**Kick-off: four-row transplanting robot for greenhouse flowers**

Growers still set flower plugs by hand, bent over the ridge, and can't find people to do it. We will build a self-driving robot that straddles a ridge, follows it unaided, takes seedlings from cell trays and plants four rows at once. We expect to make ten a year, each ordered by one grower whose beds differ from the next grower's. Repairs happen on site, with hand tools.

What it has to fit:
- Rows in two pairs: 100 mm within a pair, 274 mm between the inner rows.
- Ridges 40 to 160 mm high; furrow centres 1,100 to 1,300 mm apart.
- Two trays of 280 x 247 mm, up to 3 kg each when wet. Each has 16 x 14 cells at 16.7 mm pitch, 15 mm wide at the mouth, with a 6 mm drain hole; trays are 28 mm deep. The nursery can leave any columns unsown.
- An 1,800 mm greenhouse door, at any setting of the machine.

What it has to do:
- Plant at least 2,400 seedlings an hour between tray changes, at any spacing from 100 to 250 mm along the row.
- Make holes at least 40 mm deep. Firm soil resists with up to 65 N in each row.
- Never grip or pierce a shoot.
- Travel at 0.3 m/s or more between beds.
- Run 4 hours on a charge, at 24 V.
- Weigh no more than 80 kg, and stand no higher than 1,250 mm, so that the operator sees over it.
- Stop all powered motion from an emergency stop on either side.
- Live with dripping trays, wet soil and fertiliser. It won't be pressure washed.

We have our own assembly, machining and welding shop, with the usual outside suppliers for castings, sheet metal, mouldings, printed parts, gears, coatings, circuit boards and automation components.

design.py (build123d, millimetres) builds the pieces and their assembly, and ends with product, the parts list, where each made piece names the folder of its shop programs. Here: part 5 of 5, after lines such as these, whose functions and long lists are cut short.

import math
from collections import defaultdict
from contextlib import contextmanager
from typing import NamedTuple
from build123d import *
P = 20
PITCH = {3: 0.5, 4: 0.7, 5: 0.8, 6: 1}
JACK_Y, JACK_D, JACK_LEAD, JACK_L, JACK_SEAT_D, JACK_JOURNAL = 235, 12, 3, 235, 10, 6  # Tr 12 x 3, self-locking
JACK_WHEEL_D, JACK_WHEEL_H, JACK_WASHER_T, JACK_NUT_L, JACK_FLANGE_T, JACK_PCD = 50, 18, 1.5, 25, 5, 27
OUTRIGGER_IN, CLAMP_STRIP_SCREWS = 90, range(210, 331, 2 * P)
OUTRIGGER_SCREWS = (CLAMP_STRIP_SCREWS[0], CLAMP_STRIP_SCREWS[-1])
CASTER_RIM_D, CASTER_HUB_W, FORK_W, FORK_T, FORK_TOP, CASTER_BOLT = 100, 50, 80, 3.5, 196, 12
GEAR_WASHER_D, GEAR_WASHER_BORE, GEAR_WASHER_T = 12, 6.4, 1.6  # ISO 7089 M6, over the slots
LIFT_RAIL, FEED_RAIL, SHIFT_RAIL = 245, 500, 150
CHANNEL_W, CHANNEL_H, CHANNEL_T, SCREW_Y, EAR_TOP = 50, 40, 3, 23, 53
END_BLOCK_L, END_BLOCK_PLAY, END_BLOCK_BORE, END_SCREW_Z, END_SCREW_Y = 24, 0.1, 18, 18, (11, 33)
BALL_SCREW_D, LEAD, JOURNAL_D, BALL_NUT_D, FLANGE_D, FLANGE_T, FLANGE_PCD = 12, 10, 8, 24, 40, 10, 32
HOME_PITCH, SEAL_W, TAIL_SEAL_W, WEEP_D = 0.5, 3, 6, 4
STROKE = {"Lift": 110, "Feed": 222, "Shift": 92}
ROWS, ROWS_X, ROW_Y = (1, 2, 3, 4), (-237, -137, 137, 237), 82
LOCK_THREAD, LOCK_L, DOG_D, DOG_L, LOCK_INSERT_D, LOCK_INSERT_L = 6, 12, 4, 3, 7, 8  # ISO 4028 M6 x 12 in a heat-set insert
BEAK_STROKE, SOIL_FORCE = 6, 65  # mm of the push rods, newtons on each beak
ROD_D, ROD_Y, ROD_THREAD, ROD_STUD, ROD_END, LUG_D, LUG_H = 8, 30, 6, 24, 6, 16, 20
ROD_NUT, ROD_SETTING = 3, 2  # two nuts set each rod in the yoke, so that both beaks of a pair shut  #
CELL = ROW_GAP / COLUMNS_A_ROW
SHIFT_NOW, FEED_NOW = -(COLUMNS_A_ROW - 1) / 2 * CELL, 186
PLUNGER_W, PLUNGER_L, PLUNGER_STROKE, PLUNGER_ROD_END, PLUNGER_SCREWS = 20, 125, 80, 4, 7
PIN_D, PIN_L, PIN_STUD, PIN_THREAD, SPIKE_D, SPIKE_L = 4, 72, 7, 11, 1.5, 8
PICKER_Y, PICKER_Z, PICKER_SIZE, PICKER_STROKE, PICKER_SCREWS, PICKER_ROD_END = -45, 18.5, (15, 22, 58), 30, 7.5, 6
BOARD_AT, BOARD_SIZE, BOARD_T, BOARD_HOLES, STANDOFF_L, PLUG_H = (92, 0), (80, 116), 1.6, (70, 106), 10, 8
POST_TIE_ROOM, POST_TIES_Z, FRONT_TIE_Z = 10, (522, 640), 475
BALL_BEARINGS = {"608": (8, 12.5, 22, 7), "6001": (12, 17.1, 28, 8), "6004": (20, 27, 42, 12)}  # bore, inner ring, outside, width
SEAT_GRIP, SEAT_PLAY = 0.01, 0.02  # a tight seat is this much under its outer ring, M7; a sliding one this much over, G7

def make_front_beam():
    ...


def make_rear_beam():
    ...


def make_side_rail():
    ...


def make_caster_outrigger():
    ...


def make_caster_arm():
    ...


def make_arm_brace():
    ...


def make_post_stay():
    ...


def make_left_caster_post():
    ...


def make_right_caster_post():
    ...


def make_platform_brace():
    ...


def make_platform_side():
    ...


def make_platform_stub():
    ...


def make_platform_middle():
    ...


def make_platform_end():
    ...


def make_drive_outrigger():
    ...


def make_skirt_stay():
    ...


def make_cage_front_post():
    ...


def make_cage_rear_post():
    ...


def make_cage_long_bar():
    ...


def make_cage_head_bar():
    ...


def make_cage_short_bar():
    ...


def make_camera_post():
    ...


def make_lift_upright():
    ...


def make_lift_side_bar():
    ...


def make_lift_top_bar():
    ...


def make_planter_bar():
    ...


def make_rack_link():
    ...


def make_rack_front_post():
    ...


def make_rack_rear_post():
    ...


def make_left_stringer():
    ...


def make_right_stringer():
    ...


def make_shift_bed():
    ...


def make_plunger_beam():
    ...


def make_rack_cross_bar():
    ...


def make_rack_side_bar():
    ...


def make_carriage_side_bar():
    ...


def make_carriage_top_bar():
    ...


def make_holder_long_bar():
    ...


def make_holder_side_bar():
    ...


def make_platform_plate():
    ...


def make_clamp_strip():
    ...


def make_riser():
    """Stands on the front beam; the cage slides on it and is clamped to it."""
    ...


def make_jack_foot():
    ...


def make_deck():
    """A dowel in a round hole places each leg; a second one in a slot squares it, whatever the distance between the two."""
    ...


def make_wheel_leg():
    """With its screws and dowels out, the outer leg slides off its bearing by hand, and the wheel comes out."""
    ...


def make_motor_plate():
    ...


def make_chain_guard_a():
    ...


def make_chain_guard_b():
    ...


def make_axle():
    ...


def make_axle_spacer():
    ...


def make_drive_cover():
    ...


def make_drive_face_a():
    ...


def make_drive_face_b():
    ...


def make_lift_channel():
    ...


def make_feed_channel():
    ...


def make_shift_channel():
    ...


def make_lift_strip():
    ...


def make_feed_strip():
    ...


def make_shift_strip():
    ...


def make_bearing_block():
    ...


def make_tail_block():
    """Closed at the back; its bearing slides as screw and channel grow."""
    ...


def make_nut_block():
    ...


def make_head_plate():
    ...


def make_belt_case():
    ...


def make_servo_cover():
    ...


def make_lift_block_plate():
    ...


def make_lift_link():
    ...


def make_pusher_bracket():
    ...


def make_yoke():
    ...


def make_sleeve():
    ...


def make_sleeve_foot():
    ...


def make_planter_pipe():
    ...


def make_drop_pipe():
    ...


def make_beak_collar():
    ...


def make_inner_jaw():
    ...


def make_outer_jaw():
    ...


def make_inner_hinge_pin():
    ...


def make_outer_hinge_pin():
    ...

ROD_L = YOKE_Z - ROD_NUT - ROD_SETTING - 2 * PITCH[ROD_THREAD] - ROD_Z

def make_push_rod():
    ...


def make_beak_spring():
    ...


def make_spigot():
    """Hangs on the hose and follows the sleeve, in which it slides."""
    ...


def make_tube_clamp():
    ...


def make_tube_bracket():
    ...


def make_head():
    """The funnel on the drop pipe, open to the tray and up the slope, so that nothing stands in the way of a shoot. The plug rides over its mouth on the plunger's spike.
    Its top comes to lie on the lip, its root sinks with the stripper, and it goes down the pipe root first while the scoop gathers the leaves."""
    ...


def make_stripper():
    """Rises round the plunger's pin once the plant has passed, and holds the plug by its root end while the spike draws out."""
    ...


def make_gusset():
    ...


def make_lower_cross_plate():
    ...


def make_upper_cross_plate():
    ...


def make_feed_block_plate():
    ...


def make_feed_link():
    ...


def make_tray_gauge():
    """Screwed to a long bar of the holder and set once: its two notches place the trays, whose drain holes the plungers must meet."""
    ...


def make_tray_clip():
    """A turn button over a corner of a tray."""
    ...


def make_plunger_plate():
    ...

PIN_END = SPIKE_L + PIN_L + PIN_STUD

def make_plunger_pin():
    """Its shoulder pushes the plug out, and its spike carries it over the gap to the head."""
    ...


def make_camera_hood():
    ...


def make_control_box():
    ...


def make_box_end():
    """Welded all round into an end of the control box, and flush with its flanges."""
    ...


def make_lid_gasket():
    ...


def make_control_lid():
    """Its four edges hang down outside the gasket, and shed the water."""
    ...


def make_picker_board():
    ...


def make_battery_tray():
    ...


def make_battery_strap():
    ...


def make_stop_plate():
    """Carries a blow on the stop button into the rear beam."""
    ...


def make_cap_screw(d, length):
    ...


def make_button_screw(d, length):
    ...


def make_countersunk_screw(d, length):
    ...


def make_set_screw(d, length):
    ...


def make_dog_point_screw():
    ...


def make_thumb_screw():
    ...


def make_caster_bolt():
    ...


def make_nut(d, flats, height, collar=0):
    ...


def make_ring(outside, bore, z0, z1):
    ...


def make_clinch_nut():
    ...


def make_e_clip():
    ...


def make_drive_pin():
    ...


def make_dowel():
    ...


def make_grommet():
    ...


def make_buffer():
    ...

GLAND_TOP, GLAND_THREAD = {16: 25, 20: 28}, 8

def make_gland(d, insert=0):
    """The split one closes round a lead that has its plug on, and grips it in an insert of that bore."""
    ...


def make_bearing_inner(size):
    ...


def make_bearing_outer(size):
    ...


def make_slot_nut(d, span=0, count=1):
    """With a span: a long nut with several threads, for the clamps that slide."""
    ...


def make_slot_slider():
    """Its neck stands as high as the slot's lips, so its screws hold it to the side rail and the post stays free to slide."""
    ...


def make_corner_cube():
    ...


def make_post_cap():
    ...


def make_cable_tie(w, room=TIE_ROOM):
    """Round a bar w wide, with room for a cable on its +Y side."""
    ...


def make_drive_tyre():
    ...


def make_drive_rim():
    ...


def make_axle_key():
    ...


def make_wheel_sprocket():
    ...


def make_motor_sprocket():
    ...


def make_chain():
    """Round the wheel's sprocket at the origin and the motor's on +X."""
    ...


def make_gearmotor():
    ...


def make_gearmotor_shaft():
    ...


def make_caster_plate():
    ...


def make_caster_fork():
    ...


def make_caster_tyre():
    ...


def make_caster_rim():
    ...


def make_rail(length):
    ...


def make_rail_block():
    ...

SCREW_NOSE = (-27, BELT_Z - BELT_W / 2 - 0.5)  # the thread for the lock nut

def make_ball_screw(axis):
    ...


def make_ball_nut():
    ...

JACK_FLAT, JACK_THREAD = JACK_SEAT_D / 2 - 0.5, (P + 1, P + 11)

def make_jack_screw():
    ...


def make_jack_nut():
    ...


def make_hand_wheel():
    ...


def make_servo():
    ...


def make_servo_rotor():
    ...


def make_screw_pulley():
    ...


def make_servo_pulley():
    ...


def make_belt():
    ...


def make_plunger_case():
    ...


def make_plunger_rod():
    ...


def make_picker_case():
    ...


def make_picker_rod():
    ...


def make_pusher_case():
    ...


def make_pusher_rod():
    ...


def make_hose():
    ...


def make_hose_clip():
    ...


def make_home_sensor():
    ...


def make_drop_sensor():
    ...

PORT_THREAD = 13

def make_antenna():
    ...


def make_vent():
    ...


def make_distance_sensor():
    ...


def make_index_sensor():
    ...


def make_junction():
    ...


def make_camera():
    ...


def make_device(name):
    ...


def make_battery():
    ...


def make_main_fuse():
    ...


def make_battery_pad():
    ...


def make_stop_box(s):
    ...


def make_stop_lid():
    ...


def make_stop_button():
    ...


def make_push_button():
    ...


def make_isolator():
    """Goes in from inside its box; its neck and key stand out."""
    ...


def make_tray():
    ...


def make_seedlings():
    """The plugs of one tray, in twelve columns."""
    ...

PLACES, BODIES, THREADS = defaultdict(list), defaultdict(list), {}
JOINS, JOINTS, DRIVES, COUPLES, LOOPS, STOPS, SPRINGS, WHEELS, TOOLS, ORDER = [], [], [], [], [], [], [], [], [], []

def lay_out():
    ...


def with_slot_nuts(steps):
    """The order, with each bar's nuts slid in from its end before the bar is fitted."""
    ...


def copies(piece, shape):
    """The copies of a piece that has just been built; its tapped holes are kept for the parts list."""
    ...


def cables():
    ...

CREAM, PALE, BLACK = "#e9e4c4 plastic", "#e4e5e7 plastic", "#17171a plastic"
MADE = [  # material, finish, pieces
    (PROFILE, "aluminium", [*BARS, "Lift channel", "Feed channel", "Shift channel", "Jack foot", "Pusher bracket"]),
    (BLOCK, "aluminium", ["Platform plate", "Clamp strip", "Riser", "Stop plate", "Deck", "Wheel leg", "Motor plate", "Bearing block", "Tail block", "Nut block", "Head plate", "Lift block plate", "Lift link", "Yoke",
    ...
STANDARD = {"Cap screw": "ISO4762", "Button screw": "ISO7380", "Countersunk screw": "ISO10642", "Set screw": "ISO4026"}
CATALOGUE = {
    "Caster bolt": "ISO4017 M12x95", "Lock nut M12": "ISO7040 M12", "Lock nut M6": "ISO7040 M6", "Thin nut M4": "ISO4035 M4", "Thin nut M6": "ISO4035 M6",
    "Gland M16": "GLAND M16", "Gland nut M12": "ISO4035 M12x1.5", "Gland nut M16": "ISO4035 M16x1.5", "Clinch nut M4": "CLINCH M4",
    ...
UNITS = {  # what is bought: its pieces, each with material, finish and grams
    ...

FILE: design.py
    "stereo depth camera, USB 5 V": {"Camera": ("aluminium", "#55555a paint", 75)},
    "brushless motor drive 24 V 12 A with brake output, safe torque off, CAN": {"Wheel drive": ("aluminium", "blue paint", 230)},
    "servo drive 24 V 20 A peak with brake output, safe torque off, CAN": {"Servo drive": ("aluminium", "black paint", 230)},
    "two-pole distribution block 100 A with six blade fuses: three of 20 A, two of 10 A, one of 7.5 A": {"Busbar": ("PA6", "grey plastic", 120)},
    "battery terminal fuse 70 A, covered, with its pole clamp": {"Main fuse": ("PA6", "red plastic", 60)},
    "feed-through terminal 100 A with a 5 A fuse on its tap": {"Fuse holder": ("PA6", BLACK, 60)},
    "contactor 24 V 100 A with coil diode and mirror contact": {"Contactor": ("PA6", BLACK, 300)},
    "precharge module 24 V: relay, 22 ohm resistor and 1 s timer": {"Precharge": ("PA6", "grey plastic", 70)},
    "converter 24 V to 12 V 10 A": {"Converter": ("aluminium", "aluminium", 180)},
    "two-channel safety relay 24 V with feedback loop": {"Safety relay": ("PA6", "yellow plastic", 150)},
    "vision computer 24 V 15 W with USB, CAN and Wi-Fi": {"Computer": ("aluminium", "dark grey paint", 380)},
    "Wi-Fi stub antenna, sealed, M12 x 1.5": {"Antenna": ("PA6", BLACK, 15)},
    "membrane vent M12 x 1.5": {"Vent": ("PA6", "grey plastic", 3)},
    "LiFePO4 battery 24 V 20 Ah, 80 A for 10 s, with protection circuit, thermistor, covered terminals and charging socket": {"Battery": ("ABS", "#4a4d50 plastic", 5200)},
    "self-adhesive foam tape 40 x 3, EPDM": {"Battery pad": ("foam", "black rubber", 3)},
    "switch enclosure 60 x 80 x 140": {"Left stop box": ("ABS", "#d9dac6 plastic", 130), "Right stop box": ("ABS", "#d9dac6 plastic", 130)},
    "lid of the switch enclosure": {"Stop lid": ("ABS", "#d9dac6 plastic", 18)},
    "emergency stop switch 22 mm, two breaking contacts": {"Stop button": ("PA6", "#c8402c plastic", 55)},
    "reset push button 22 mm": {"Reset button": ("PA6", "blue plastic", 25)},
    "start and pause push button 22 mm": {"Start button": ("PA6", "green plastic", 25)},
    "brake release push button 22 mm": {"Release button": ("PA6", "yellow plastic", 25)},
    "battery isolator switch 24 V 100 A, 22 mm neck": {"Isolator": ("PA6", BLACK, 90)},
    "ring nut M22 x 1.5": {"Button nut": ("PA6", BLACK, 2)},
    "cell tray 280 x 247, 16 x 14 cells": {"Tray": ("PS", "#15141a plastic", 70)},
    "flower plug seedlings": {"Seedlings": ("peat", "#7ea63a plastic", 500)},
}


def thread(d, pitch, a, b, male=True):
    return [{"male": male, "d": d, "pitch": pitch, "from": [0, 0, a], "to": [0, 0, b]}]


def parts_list():
    more = {
        "Thumb screw M5x10": thread(5, PITCH[5], 0, -10),
        "Dog point screw M6x12": thread(LOCK_THREAD, PITCH[LOCK_THREAD], 0, DOG_L - LOCK_L),
        "Home sensor": thread(5, HOME_PITCH, 0, CHANNEL_T + 1),
        "Plunger pin": thread(PIN_D, PITCH[PIN_D], PIN_END - PIN_THREAD, PIN_END),
        "Push rod": thread(ROD_THREAD, PITCH[ROD_THREAD], ROD_L + 2 * PITCH[ROD_THREAD], ROD_L + ROD_STUD),
        "Lock nut M8": thread(JOURNAL_D, 1, 0, 6, False),
        "Button nut": thread(22, 1.5, 0, 5, False),
        **{name: thread(22, 1.5, 0, -12) for name in ("Stop button", "Reset button", "Start button", "Release button")},
        **{name: thread(12, 1.5, 0, -PORT_THREAD) for name in ("Antenna", "Vent")},
        "Isolator": thread(22, 1.5, 0, 12),
        "Gland M20": thread(20, 1.5, 0, -GLAND_THREAD),
        "Gland nut M20": thread(20, 1.5, 0, 6, False),
        "Jack screw": thread(JACK_JOURNAL, PITCH[JACK_JOURNAL], *JACK_THREAD),
        **{f"{axis} ball screw": thread(JOURNAL_D, 1, *SCREW_NOSE) for axis in STROKE},
    }
    pieces = {name: {"folder": name.lower().replace(" ", "_"), "material": material, "finish": finish} for material, finish, names in MADE for name in names}
    pieces |= {name: {"bought": f"{STANDARD[kind]} {size}", "finish": "stainless steel"} for name in PLACES for kind, _, size in [name.rpartition(" ")] if kind in STANDARD}
    pieces |= {name: {"bought": bought} for name, bought in CATALOGUE.items()}
    for bought, parts in UNITS.items():
        for name, (material, finish, grams) in parts.items():
            pieces[name] = {"bought": bought, "material": material, "finish": finish, "grams": grams, **({"threads": THREADS[name]} if THREADS[name] else {})}
    for name, threads in more.items():
        pieces[name]["threads"] = threads
    for name in ("Tray", "Seedlings"):
        pieces[name]["prop"] = True
    return pieces


if __name__ == "__main__":
    lay_out()
    assembly = Compound(children=[
        *copies("Front beam", make_front_beam()),  # Front beam
        *copies("Side rail", make_side_rail()),  # Side rail
        *copies("Rear beam", make_rear_beam()),  # Rear beam
        *copies("Riser", make_riser()),  # Riser
        *copies("Caster outrigger", make_caster_outrigger()),  # Caster outrigger
        *copies("Caster arm", make_caster_arm()),  # Caster arm
        *copies("Post stay", make_post_stay()),  # Post stay
        *copies("Left caster post", make_left_caster_post()),  # Left caster post
        *copies("Platform middle", make_platform_middle()),  # Platform middle
        *copies("Platform end", make_platform_end()),  # Platform end
        *copies("Platform stub", make_platform_stub()),  # Platform stub
        *copies("Platform side", make_platform_side()),  # Platform side
        *copies("Platform plate", make_platform_plate()),  # Platform plate
        *copies("Platform brace", make_platform_brace()),  # Platform brace
        *copies("Arm brace", make_arm_brace()),  # Arm brace
        *copies("Clamp strip", make_clamp_strip()),  # Clamp strip
        *copies("Drive outrigger", make_drive_outrigger()),  # Drive outrigger
        *copies("Wheel leg", make_wheel_leg()),  # Wheel leg
        *copies("Skirt stay", make_skirt_stay()),  # Skirt stay
        *copies("Deck", make_deck()),  # Deck
        *copies("Motor plate", make_motor_plate()),  # Motor plate
        *copies("Axle", make_axle()),  # Axle
        *copies("Axle spacer", make_axle_spacer()),  # Axle spacer
        *copies("Chain guard A", make_chain_guard_a()),  # Chain guard A
        *copies("Chain guard B", make_chain_guard_b()),  # Chain guard B
        *copies("Drive face A", make_drive_face_a()),  # Drive face A
        *copies("Drive face B", make_drive_face_b()),  # Drive face B
        *copies("Drive cover", make_drive_cover()),  # Drive cover
        *copies("Right caster post", make_right_caster_post()),  # Right caster post
        *copies("Battery tray", make_battery_tray()),  # Battery tray
        *copies("Battery strap", make_battery_strap()),  # Battery strap
        *copies("Control box", make_control_box()),  # Control box
        *copies("Box end", make_box_end()),  # Box end
        *copies("Picker board", make_picker_board()),  # Picker board
        *copies("Lid gasket", make_lid_gasket()),  # Lid gasket
        *copies("Control lid", make_control_lid()),  # Control lid
        *copies("Stop plate", make_stop_plate()),  # Stop plate
        *copies("Cage head bar", make_cage_head_bar()),  # Cage head bar
        *copies("Camera post", make_camera_post()),  # Camera post
        *copies("Cage front post", make_cage_front_post()),  # Cage front post
        *copies("Cage long bar", make_cage_long_bar()),  # Cage long bar
        *copies("Lift block plate", make_lift_block_plate()),  # Lift block plate
        *copies("Planter bar", make_planter_bar()),  # Planter bar
        *copies("Sleeve", make_sleeve()),  # Sleeve
        *copies("Planter pipe", make_planter_pipe()),  # Planter pipe
        *copies("Beak collar", make_beak_collar()),  # Beak collar
        *copies("Push rod", make_push_rod()),  # Push rod
        *copies("Inner jaw", make_inner_jaw()),  # Inner jaw
        *copies("Inner hinge pin", make_inner_hinge_pin()),  # Inner hinge pin
        *copies("Outer jaw", make_outer_jaw()),  # Outer jaw
        *copies("Outer hinge pin", make_outer_hinge_pin()),  # Outer hinge pin
        *copies("Beak spring", make_beak_spring()),  # Beak spring
        *copies("Sleeve foot", make_sleeve_foot()),  # Sleeve foot
        *copies("Yoke", make_yoke()),  # Yoke
        *copies("Lift top bar", make_lift_top_bar()),  # Lift top bar
        *copies("Lift link", make_lift_link()),  # Lift link
        *copies("Pusher bracket", make_pusher_bracket()),  # Pusher bracket
        *copies("Lift side bar", make_lift_side_bar()),  # Lift side bar
        *copies("Cage short bar", make_cage_short_bar()),  # Cage short bar
        *copies("Cage rear post", make_cage_rear_post()),  # Cage rear post
        *copies("Rack link", make_rack_link()),  # Rack link
        *copies("Tube bracket", make_tube_bracket()),  # Tube bracket
        *copies("Lift upright", make_lift_upright()),  # Lift upright
        *copies("Lift channel", make_lift_channel()),  # Lift channel
        *copies("Nut block", make_nut_block()),  # Nut block
        *copies("Bearing block", make_bearing_block()),  # Bearing block
        *copies("Tail block", make_tail_block()),  # Tail block
        *copies("Lift strip", make_lift_strip()),  # Lift strip
        *copies("Head plate", make_head_plate()),  # Head plate
        *copies("Servo cover", make_servo_cover()),  # Servo cover
        *copies("Belt case", make_belt_case()),  # Belt case
        *copies("Jack foot", make_jack_foot()),  # Jack foot
        *copies("Rack front post", make_rack_front_post()),  # Rack front post
        *copies("Rack rear post", make_rack_rear_post()),  # Rack rear post
        *copies("Left stringer", make_left_stringer()),  # Left stringer
        *copies("Shift bed", make_shift_bed()),  # Shift bed
        *copies("Shift channel", make_shift_channel()),  # Shift channel
        *copies("Shift strip", make_shift_strip()),  # Shift strip
        *copies("Plunger beam", make_plunger_beam()),  # Plunger beam
        *copies("Plunger plate", make_plunger_plate()),  # Plunger plate
        *copies("Plunger pin", make_plunger_pin()),  # Plunger pin
        *copies("Right stringer", make_right_stringer()),  # Right stringer
        *copies("Rack cross bar", make_rack_cross_bar()),  # Rack cross bar
        *copies("Rack side bar", make_rack_side_bar()),  # Rack side bar
        *copies("Lower cross plate", make_lower_cross_plate()),  # Lower cross plate
        *copies("Upper cross plate", make_upper_cross_plate()),  # Upper cross plate
        *copies("Feed channel", make_feed_channel()),  # Feed channel
        *copies("Feed strip", make_feed_strip()),  # Feed strip
        *copies("Carriage side bar", make_carriage_side_bar()),  # Carriage side bar
        *copies("Carriage top bar", make_carriage_top_bar()),  # Carriage top bar
        *copies("Holder long bar", make_holder_long_bar()),  # Holder long bar
        *copies("Holder side bar", make_holder_side_bar()),  # Holder side bar
        *copies("Tray gauge", make_tray_gauge()),  # Tray gauge
        *copies("Feed block plate", make_feed_block_plate()),  # Feed block plate
        *copies("Feed link", make_feed_link()),  # Feed link
        *copies("Gusset", make_gusset()),  # Gusset
        *copies("Tray clip", make_tray_clip()),  # Tray clip
        *copies("Spigot", make_spigot()),  # Spigot
        *copies("Drop pipe", make_drop_pipe()),  # Drop pipe
        *copies("Tube clamp", make_tube_clamp()),  # Tube clamp
        *copies("Head", make_head()),  # Head
        *copies("Stripper", make_stripper()),  # Stripper
        *copies("Camera hood", make_camera_hood()),  # Camera hood
        *copies("Slot nut M5", make_slot_nut(5)),  # Slot nut M5
        *copies("Post cap", make_post_cap()),  # Post cap
        *copies("Caster plate", make_caster_plate()),  # Caster plate
        *copies("Caster fork", make_caster_fork()),  # Caster fork
        *copies("Caster rim", make_caster_rim()),  # Caster rim
        *copies("Caster tyre", make_caster_tyre()),  # Caster tyre
        *copies("Bearing 6001 inner", make_bearing_inner("6001")),  # Bearing 6001 inner
        *copies("Bearing 6001 outer", make_bearing_outer("6001")),  # Bearing 6001 outer
        *copies("Caster inner spacer", make_ring(16, 12.2, 0, CASTER_HUB_W - 2 * BALL_BEARINGS["6001"][3])),  # Caster inner spacer
        *copies("Caster spacer", make_ring(16, 12.2, 0, (FORK_W - CASTER_HUB_W) / 2 - FORK_T)),  # Caster spacer
        *copies("Caster bolt", make_caster_bolt()),  # Caster bolt
        *copies("Lock nut M12", make_nut(12, 18, 10.8, 14.4)),  # Lock nut M12
        *copies("Long slot nut 120", make_slot_nut(5, OUTRIGGER_SCREWS[1] - OUTRIGGER_SCREWS[0], len(CLAMP_STRIP_SCREWS))),  # Long slot nut 120
        *copies("Bearing 6004 inner", make_bearing_inner("6004")),  # Bearing 6004 inner
        *copies("Bearing 6004 outer", make_bearing_outer("6004")),  # Bearing 6004 outer
        *copies("Axle key", make_axle_key()),  # Axle key
        *copies("Dowel", make_dowel()),  # Dowel
        *copies("Drive tyre", make_drive_tyre()),  # Drive tyre
        *copies("Drive rim", make_drive_rim()),  # Drive rim
        *copies("Wheel sprocket", make_wheel_sprocket()),  # Wheel sprocket
        *copies("Gearmotor", make_gearmotor()),  # Gearmotor
        *copies("Gearmotor shaft", make_gearmotor_shaft()),  # Gearmotor shaft
        *copies("Washer M6", make_ring(GEAR_WASHER_D, GEAR_WASHER_BORE, 0, GEAR_WASHER_T)),  # Washer M6
        *copies("Motor sprocket", make_motor_sprocket()),  # Motor sprocket
        *copies("Chain", make_chain()),  # Chain
        *copies("Insert M4", make_ring(5, 4, -6, 0)),  # Insert M4
        *copies("Clinch nut M4", make_clinch_nut()),  # Clinch nut M4
        *copies("Gland M16", make_gland(16)),  # Gland M16
        *copies("Gland nut M16", make_nut(16, 24, 8)),  # Gland nut M16
        *copies("Gland M20", make_gland(20, 4.2)),  # Gland M20
        *copies("Gland nut M20", make_nut(20, 26, 6)),  # Gland nut M20
        *copies("Battery", make_battery()),  # Battery
        *copies("Battery pad", make_battery_pad()),  # Battery pad
        *copies("Main fuse", make_main_fuse()),  # Main fuse
        *copies("Standoff", make_ring(4.2, 3, 0, STANDOFF_L)),  # Standoff
        *copies("Wheel drive", make_device("Wheel drive")),  # Wheel drive
        *copies("Servo drive", make_device("Servo drive")),  # Servo drive
        *copies("Fuse holder", make_device("Fuse holder")),  # Fuse holder
        *copies("Busbar", make_device("Busbar")),  # Busbar
        *copies("Contactor", make_device("Contactor")),  # Contactor
        *copies("Precharge", make_device("Precharge")),  # Precharge
        *copies("Converter", make_device("Converter")),  # Converter
        *copies("Computer", make_device("Computer")),  # Computer
        *copies("Safety relay", make_device("Safety relay")),  # Safety relay
        *copies("Antenna", make_antenna()),  # Antenna
        *copies("Vent", make_vent()),  # Vent
        *copies("Left stop box", make_stop_box(-1)),  # Left stop box
        *copies("Isolator", make_isolator()),  # Isolator
        *copies("Button nut", make_ring(28, 22, 0, 5)),  # Button nut
        *copies("Stop lid", make_stop_lid()),  # Stop lid
        *copies("Stop button", make_stop_button()),  # Stop button
        *copies("Right stop box", make_stop_box(1)),  # Right stop box
        *copies("Reset button", make_push_button()),  # Reset button
        *copies("Start button", make_push_button()),  # Start button
        *copies("Release button", make_push_button()),  # Release button
        *copies("Corner cube", make_corner_cube()),  # Corner cube
        *copies("Lift rail", make_rail(LIFT_RAIL)),  # Lift rail
        *copies("Rail block", make_rail_block()),  # Rail block
        *copies("Slot nut M3", make_slot_nut(3)),  # Slot nut M3
        *copies("Insert M5", make_ring(6, 5, -6, 0)),  # Insert M5
        *copies("Insert M6", make_ring(LOCK_INSERT_D, LOCK_THREAD, -LOCK_INSERT_L, 0)),  # Insert M6
        *copies("Drive pin", make_drive_pin()),  # Drive pin
        *copies("E-clip", make_e_clip()),  # E-clip
        *copies("Thin nut M6", make_nut(6, 10, ROD_NUT)),  # Thin nut M6
        *copies("Lock nut M6", make_nut(6, 10, 5.2, 7)),  # Lock nut M6
        *copies("Pusher case", make_pusher_case()),  # Pusher case
        *copies("Pusher rod", make_pusher_rod()),  # Pusher rod
        *copies("Junction", make_junction()),  # Junction
        *copies("Lift ball screw", make_ball_screw("Lift")),  # Lift ball screw
        *copies("Ball nut", make_ball_nut()),  # Ball nut
        *copies("Buffer", make_buffer()),  # Buffer
        *copies("Shaft seal", make_ring(END_BLOCK_BORE, BALL_SCREW_D, -SEAL_W, 0)),  # Shaft seal
        *copies("Tail seal", make_ring(BALL_BEARINGS["608"][2] + SEAT_PLAY, BALL_SCREW_D, 0, TAIL_SEAL_W)),  # Tail seal
        *copies("Bearing 608 inner", make_bearing_inner("608")),  # Bearing 608 inner
        *copies("Bearing 608 outer", make_bearing_outer("608")),  # Bearing 608 outer
        *copies("Servo", make_servo()),  # Servo
        *copies("Servo rotor", make_servo_rotor()),  # Servo rotor
        *copies("Screw pulley", make_screw_pulley()),  # Screw pulley
        *copies("Servo pulley", make_servo_pulley()),  # Servo pulley
        *copies("Lock nut M8", make_nut(8, 13, 6)),  # Lock nut M8
        *copies("Belt", make_belt()),  # Belt
        *copies("Insert M3", make_ring(4, 3, -5, 0)),  # Insert M3
        *copies("Grommet", make_grommet()),  # Grommet
        *copies("Gland nut M12", make_nut(12, 18, 6)),  # Gland nut M12
        *copies("Home sensor", make_home_sensor()),  # Home sensor
        *copies("Distance sensor", make_distance_sensor()),  # Distance sensor
        *copies("Long slot nut 20", make_slot_nut(5, P, 2)),  # Long slot nut 20
        *copies("Slot slider", make_slot_slider()),  # Slot slider
        *copies("Jack screw", make_jack_screw()),  # Jack screw
        *copies("Jack nut", make_jack_nut()),  # Jack nut
        *copies("Hand wheel", make_hand_wheel()),  # Hand wheel
        *copies("Thrust washer", make_ring(18, JACK_JOURNAL + 0.1, 0, JACK_WASHER_T)),  # Thrust washer
        *copies("Shift ball screw", make_ball_screw("Shift")),  # Shift ball screw
        *copies("Plunger case", make_plunger_case()),  # Plunger case
        *copies("Plunger rod", make_plunger_rod()),  # Plunger rod
        *copies("Thin nut M4", make_nut(4, 7, 2)),  # Thin nut M4
        *copies("Shift rail", make_rail(SHIFT_RAIL)),  # Shift rail
        *copies("Feed ball screw", make_ball_screw("Feed")),  # Feed ball screw
        *copies("Feed rail", make_rail(FEED_RAIL)),  # Feed rail
        *copies("Index sensor", make_index_sensor()),  # Index sensor
        *copies("Tray", make_tray()),  # Tray
        *copies("Seedlings", make_seedlings()),  # Seedlings
        *copies("Drop sensor", make_drop_sensor()),  # Drop sensor
        *copies("Hose", make_hose()),  # Hose
        *copies("Hose clip", make_hose_clip()),  # Hose clip
        *copies("Picker case", make_picker_case()),  # Picker case

        *copies("Picker rod", make_picker_rod()),  # Picker rod
        *copies("Camera", make_camera()),  # Camera
        *copies("Wide cable tie", make_cable_tie(2 * P)),  # Wide cable tie
        *copies("Cable tie", make_cable_tie(P)),  # Cable tie
        *copies("Post cable tie", make_cable_tie(P, POST_TIE_ROOM)),  # Post cable tie
        *copies("Button screw M3x10", make_button_screw(3, 10)),  # Button screw M3x10
        *copies("Button screw M3x6", make_button_screw(3, 6)),  # Button screw M3x6
        *copies("Button screw M3x8", make_button_screw(3, 8)),  # Button screw M3x8
        *copies("Button screw M4x10", make_button_screw(4, 10)),  # Button screw M4x10
        *copies("Button screw M4x12", make_button_screw(4, 12)),  # Button screw M4x12
        *copies("Button screw M4x16", make_button_screw(4, 16)),  # Button screw M4x16
        *copies("Button screw M4x20", make_button_screw(4, 20)),  # Button screw M4x20
        *copies("Button screw M4x6", make_button_screw(4, 6)),  # Button screw M4x6
        *copies("Button screw M4x8", make_button_screw(4, 8)),  # Button screw M4x8
        *copies("Button screw M5x10", make_button_screw(5, 10)),  # Button screw M5x10
        *copies("Button screw M5x14", make_button_screw(5, 14)),  # Button screw M5x14
        *copies("Button screw M5x20", make_button_screw(5, 20)),  # Button screw M5x20
        *copies("Button screw M5x25", make_button_screw(5, 25)),  # Button screw M5x25
        *copies("Button screw M5x50", make_button_screw(5, 50)),  # Button screw M5x50
        *copies("Button screw M5x8", make_button_screw(5, 8)),  # Button screw M5x8
        *copies("Cap screw M3x35", make_cap_screw(3, 35)),  # Cap screw M3x35
        *copies("Cap screw M3x6", make_cap_screw(3, 6)),  # Cap screw M3x6
        *copies("Cap screw M3x8", make_cap_screw(3, 8)),  # Cap screw M3x8
        *copies("Cap screw M4x16", make_cap_screw(4, 16)),  # Cap screw M4x16
        *copies("Cap screw M4x45", make_cap_screw(4, 45)),  # Cap screw M4x45
        *copies("Cap screw M5x12", make_cap_screw(5, 12)),  # Cap screw M5x12
        *copies("Cap screw M5x18", make_cap_screw(5, 18)),  # Cap screw M5x18
        *copies("Cap screw M5x25", make_cap_screw(5, 25)),  # Cap screw M5x25
        *copies("Cap screw M6x20", make_cap_screw(6, 20)),  # Cap screw M6x20
        *copies("Cap screw M6x22", make_cap_screw(6, 22)),  # Cap screw M6x22
        *copies("Countersunk screw M5x10", make_countersunk_screw(5, 10)),  # Countersunk screw M5x10
        *copies("Countersunk screw M5x12", make_countersunk_screw(5, 12)),  # Countersunk screw M5x12
        *copies("Countersunk screw M5x16", make_countersunk_screw(5, 16)),  # Countersunk screw M5x16
        *copies("Dog point screw M6x12", make_dog_point_screw()),  # Dog point screw M6x12
        *copies("Set screw M4x4", make_set_screw(4, 4)),  # Set screw M4x4
        *copies("Set screw M5x6", make_set_screw(5, 6)),  # Set screw M5x6
        *copies("Thumb screw M5x10", make_thumb_screw()),  # Thumb screw M5x10
    ])

    product = {
        "name": "Automatic seedling transplanting robot",
        "yearly": 10,
        "pieces": parts_list(),
        "bodies": dict(BODIES),
        # Screws and set screws go in with medium threadlocker, which also seals those in the control box.
        "joins": JOINS,
        # A row's planter, tube and plunger also slide on their slot nuts, a cell's pitch at a time, for gaps of 83 to 117 in a pair
        "joints": JOINTS,
        "stops": STOPS,
        "loops": LOOPS,
        "couples": COUPLES,
        "springs": SPRINGS,
        "drives": DRIVES,
        "tools": TOOLS,
        "rolls": {"along": [0, -1, 0], "wheels": WHEELS},
        # Rails
        #   24 V, 29 A at the motors' ratings and 65 A with all at their peak: battery plus through the 70 A fuse on its post, the isolator (100 A) and the fuse holder's terminal
        #     to the contactor (100 A); battery minus to the busbar. All in single leads of 10 mm2, each in a gland of its own.
        #   24 V switched: contactor to the busbar, and from a fuse of its own to each servo drive (20 A, 2 x 2.5 mm2), each wheel drive (10 A, 2 x 1 mm2) and the converter (7.5 A, 2 x 0.75 mm2).
        #   24 V control, 3.5 A at most: 5 A fuse to the computer, with its own minus lead from the busbar; on to the safety relay, the precharge module, the contactor's coil and the drives' logic and brakes.
        #   12 V, 7.5 A: converter (10 A) to J1 of the picker board, with a 10 A fuse there, and behind it a fuse for each lead: 3 A slow at J2, J3 and J4, 0.5 A at J5.
        #   5 V: the computer's USB for the camera, the Nano's own for its inputs and its bus driver.
        # Motors, each with its brake and encoder in one hybrid cable from its drive. The green leads chain the drives to the safety relay: CAN from the computer, control supply and two torque-off channels.
        #   left and right wheel, 5 A, 7.5 A peak: Wheel drive-1 and -2, by the loops to the drive boxes.
        #   feed, lift and shift, 5 A, 15 A peak: Servo drive-1, -2 and -3. Each home sensor plugs into its servo and shares that cable.
        #   The lift's drive limits its downward thrust to 230 N. With the planter frame's weight that is 270 N on the beaks, and the casters lift at 295 N; on a stone it stops and draws back.
        # Small actuators, on the picker board's RS-485 bus, where each reports its position and load; and the sensors that the board reads
        #   J2, left junction of the cage: pickers 1 and 2 (0.3 A each), left pusher (1.8 A), drop sensors 1 and 2.
        #   J3, right junction of the cage: pickers 3 and 4, right pusher, drop sensors 3 and 4, soil sensor.
        #   J4, junction of the rack: plungers 1 to 4 (0.6 A each), two tray sensors. J6: serial line to the computer.
        #   J5: the feed's index sensor. The two right rail blocks trip it in passing, which checks the belt against the encoder.
        #   Feed and shift are enabled only while all four plungers and all four pickers report that they are home; one that is silent counts as out.
        # Camera: USB cable to the computer. Antenna: coaxial lead to the computer; spacing, jogging and steering are set from a tablet.
        # Buttons: start and pause shares the reset button's cable, brake release that of the left stop button; both go on to the computer.
        #   Held in, brake release lifts the wheels' brakes with the torque off, so that the robot can be pushed. Reset never starts a move.
        # Stops: both stop buttons go to the safety relay, which takes the torque off the drives and drops the contactor; the actuators go dead and the five brakes close.
        #   It resets only if the contactor's mirror contact has closed. The precharge module then fills the drives through its resistor before it lets the contactor pull in.
        "cables": cables(),
        "order": with_slot_nuts(ORDER),
        "show": [
            {"move": {f"plunger {row}": PLUNGER_STROKE for row in ROWS}, "seconds": 0.6},
            {"move": {f"picker {row}": PICKER_STROKE for row in ROWS}, "seconds": 0.4},
            {"move": {f"plunger {row}": 0 for row in ROWS}, "seconds": 0.6},
            {"move": {f"picker {row}": 0 for row in ROWS}, "seconds": 0.4},
            {"move": {"lift": -STROKE["Lift"], "shift": SHIFT_NOW * 2}, "seconds": 1},
            {"move": {"left beaks": BEAK_STROKE, "right beaks": BEAK_STROKE}, "seconds": 0.5},
            {"move": {"lift": 0}, "seconds": 0.7},
            {"move": {"roll": 150, "left beaks": 0, "right beaks": 0, "feed": -CELL}, "seconds": 1},
            {"move": {"roll": 300, "feed": 2 * CELL, "shift": SHIFT_NOW}, "seconds": 1.2},
            {"move": {"feed": 0, "shift": 0}, "seconds": 0.8},
        ],
        "carries": [{"on": ["Holder long bar-1", "Holder long bar-2"], "newtons": 60}],  # two wet trays
        "spec": {
            "size": [1285, None, 1045],
            "grams": 72000,
            "volts": 24,
            "run_hours": 4,
            "work": [{"drive": "lift", "by": "motor", "out": "lift", "travel": STROKE["Lift"], "newtons": len(ROWS) * SOIL_FORCE, "rated": 270}],
            "loads": [{"on": "Beak collar-1", "newtons": SOIL_FORCE, "way": [0, 0, 1]}],
        },
    }
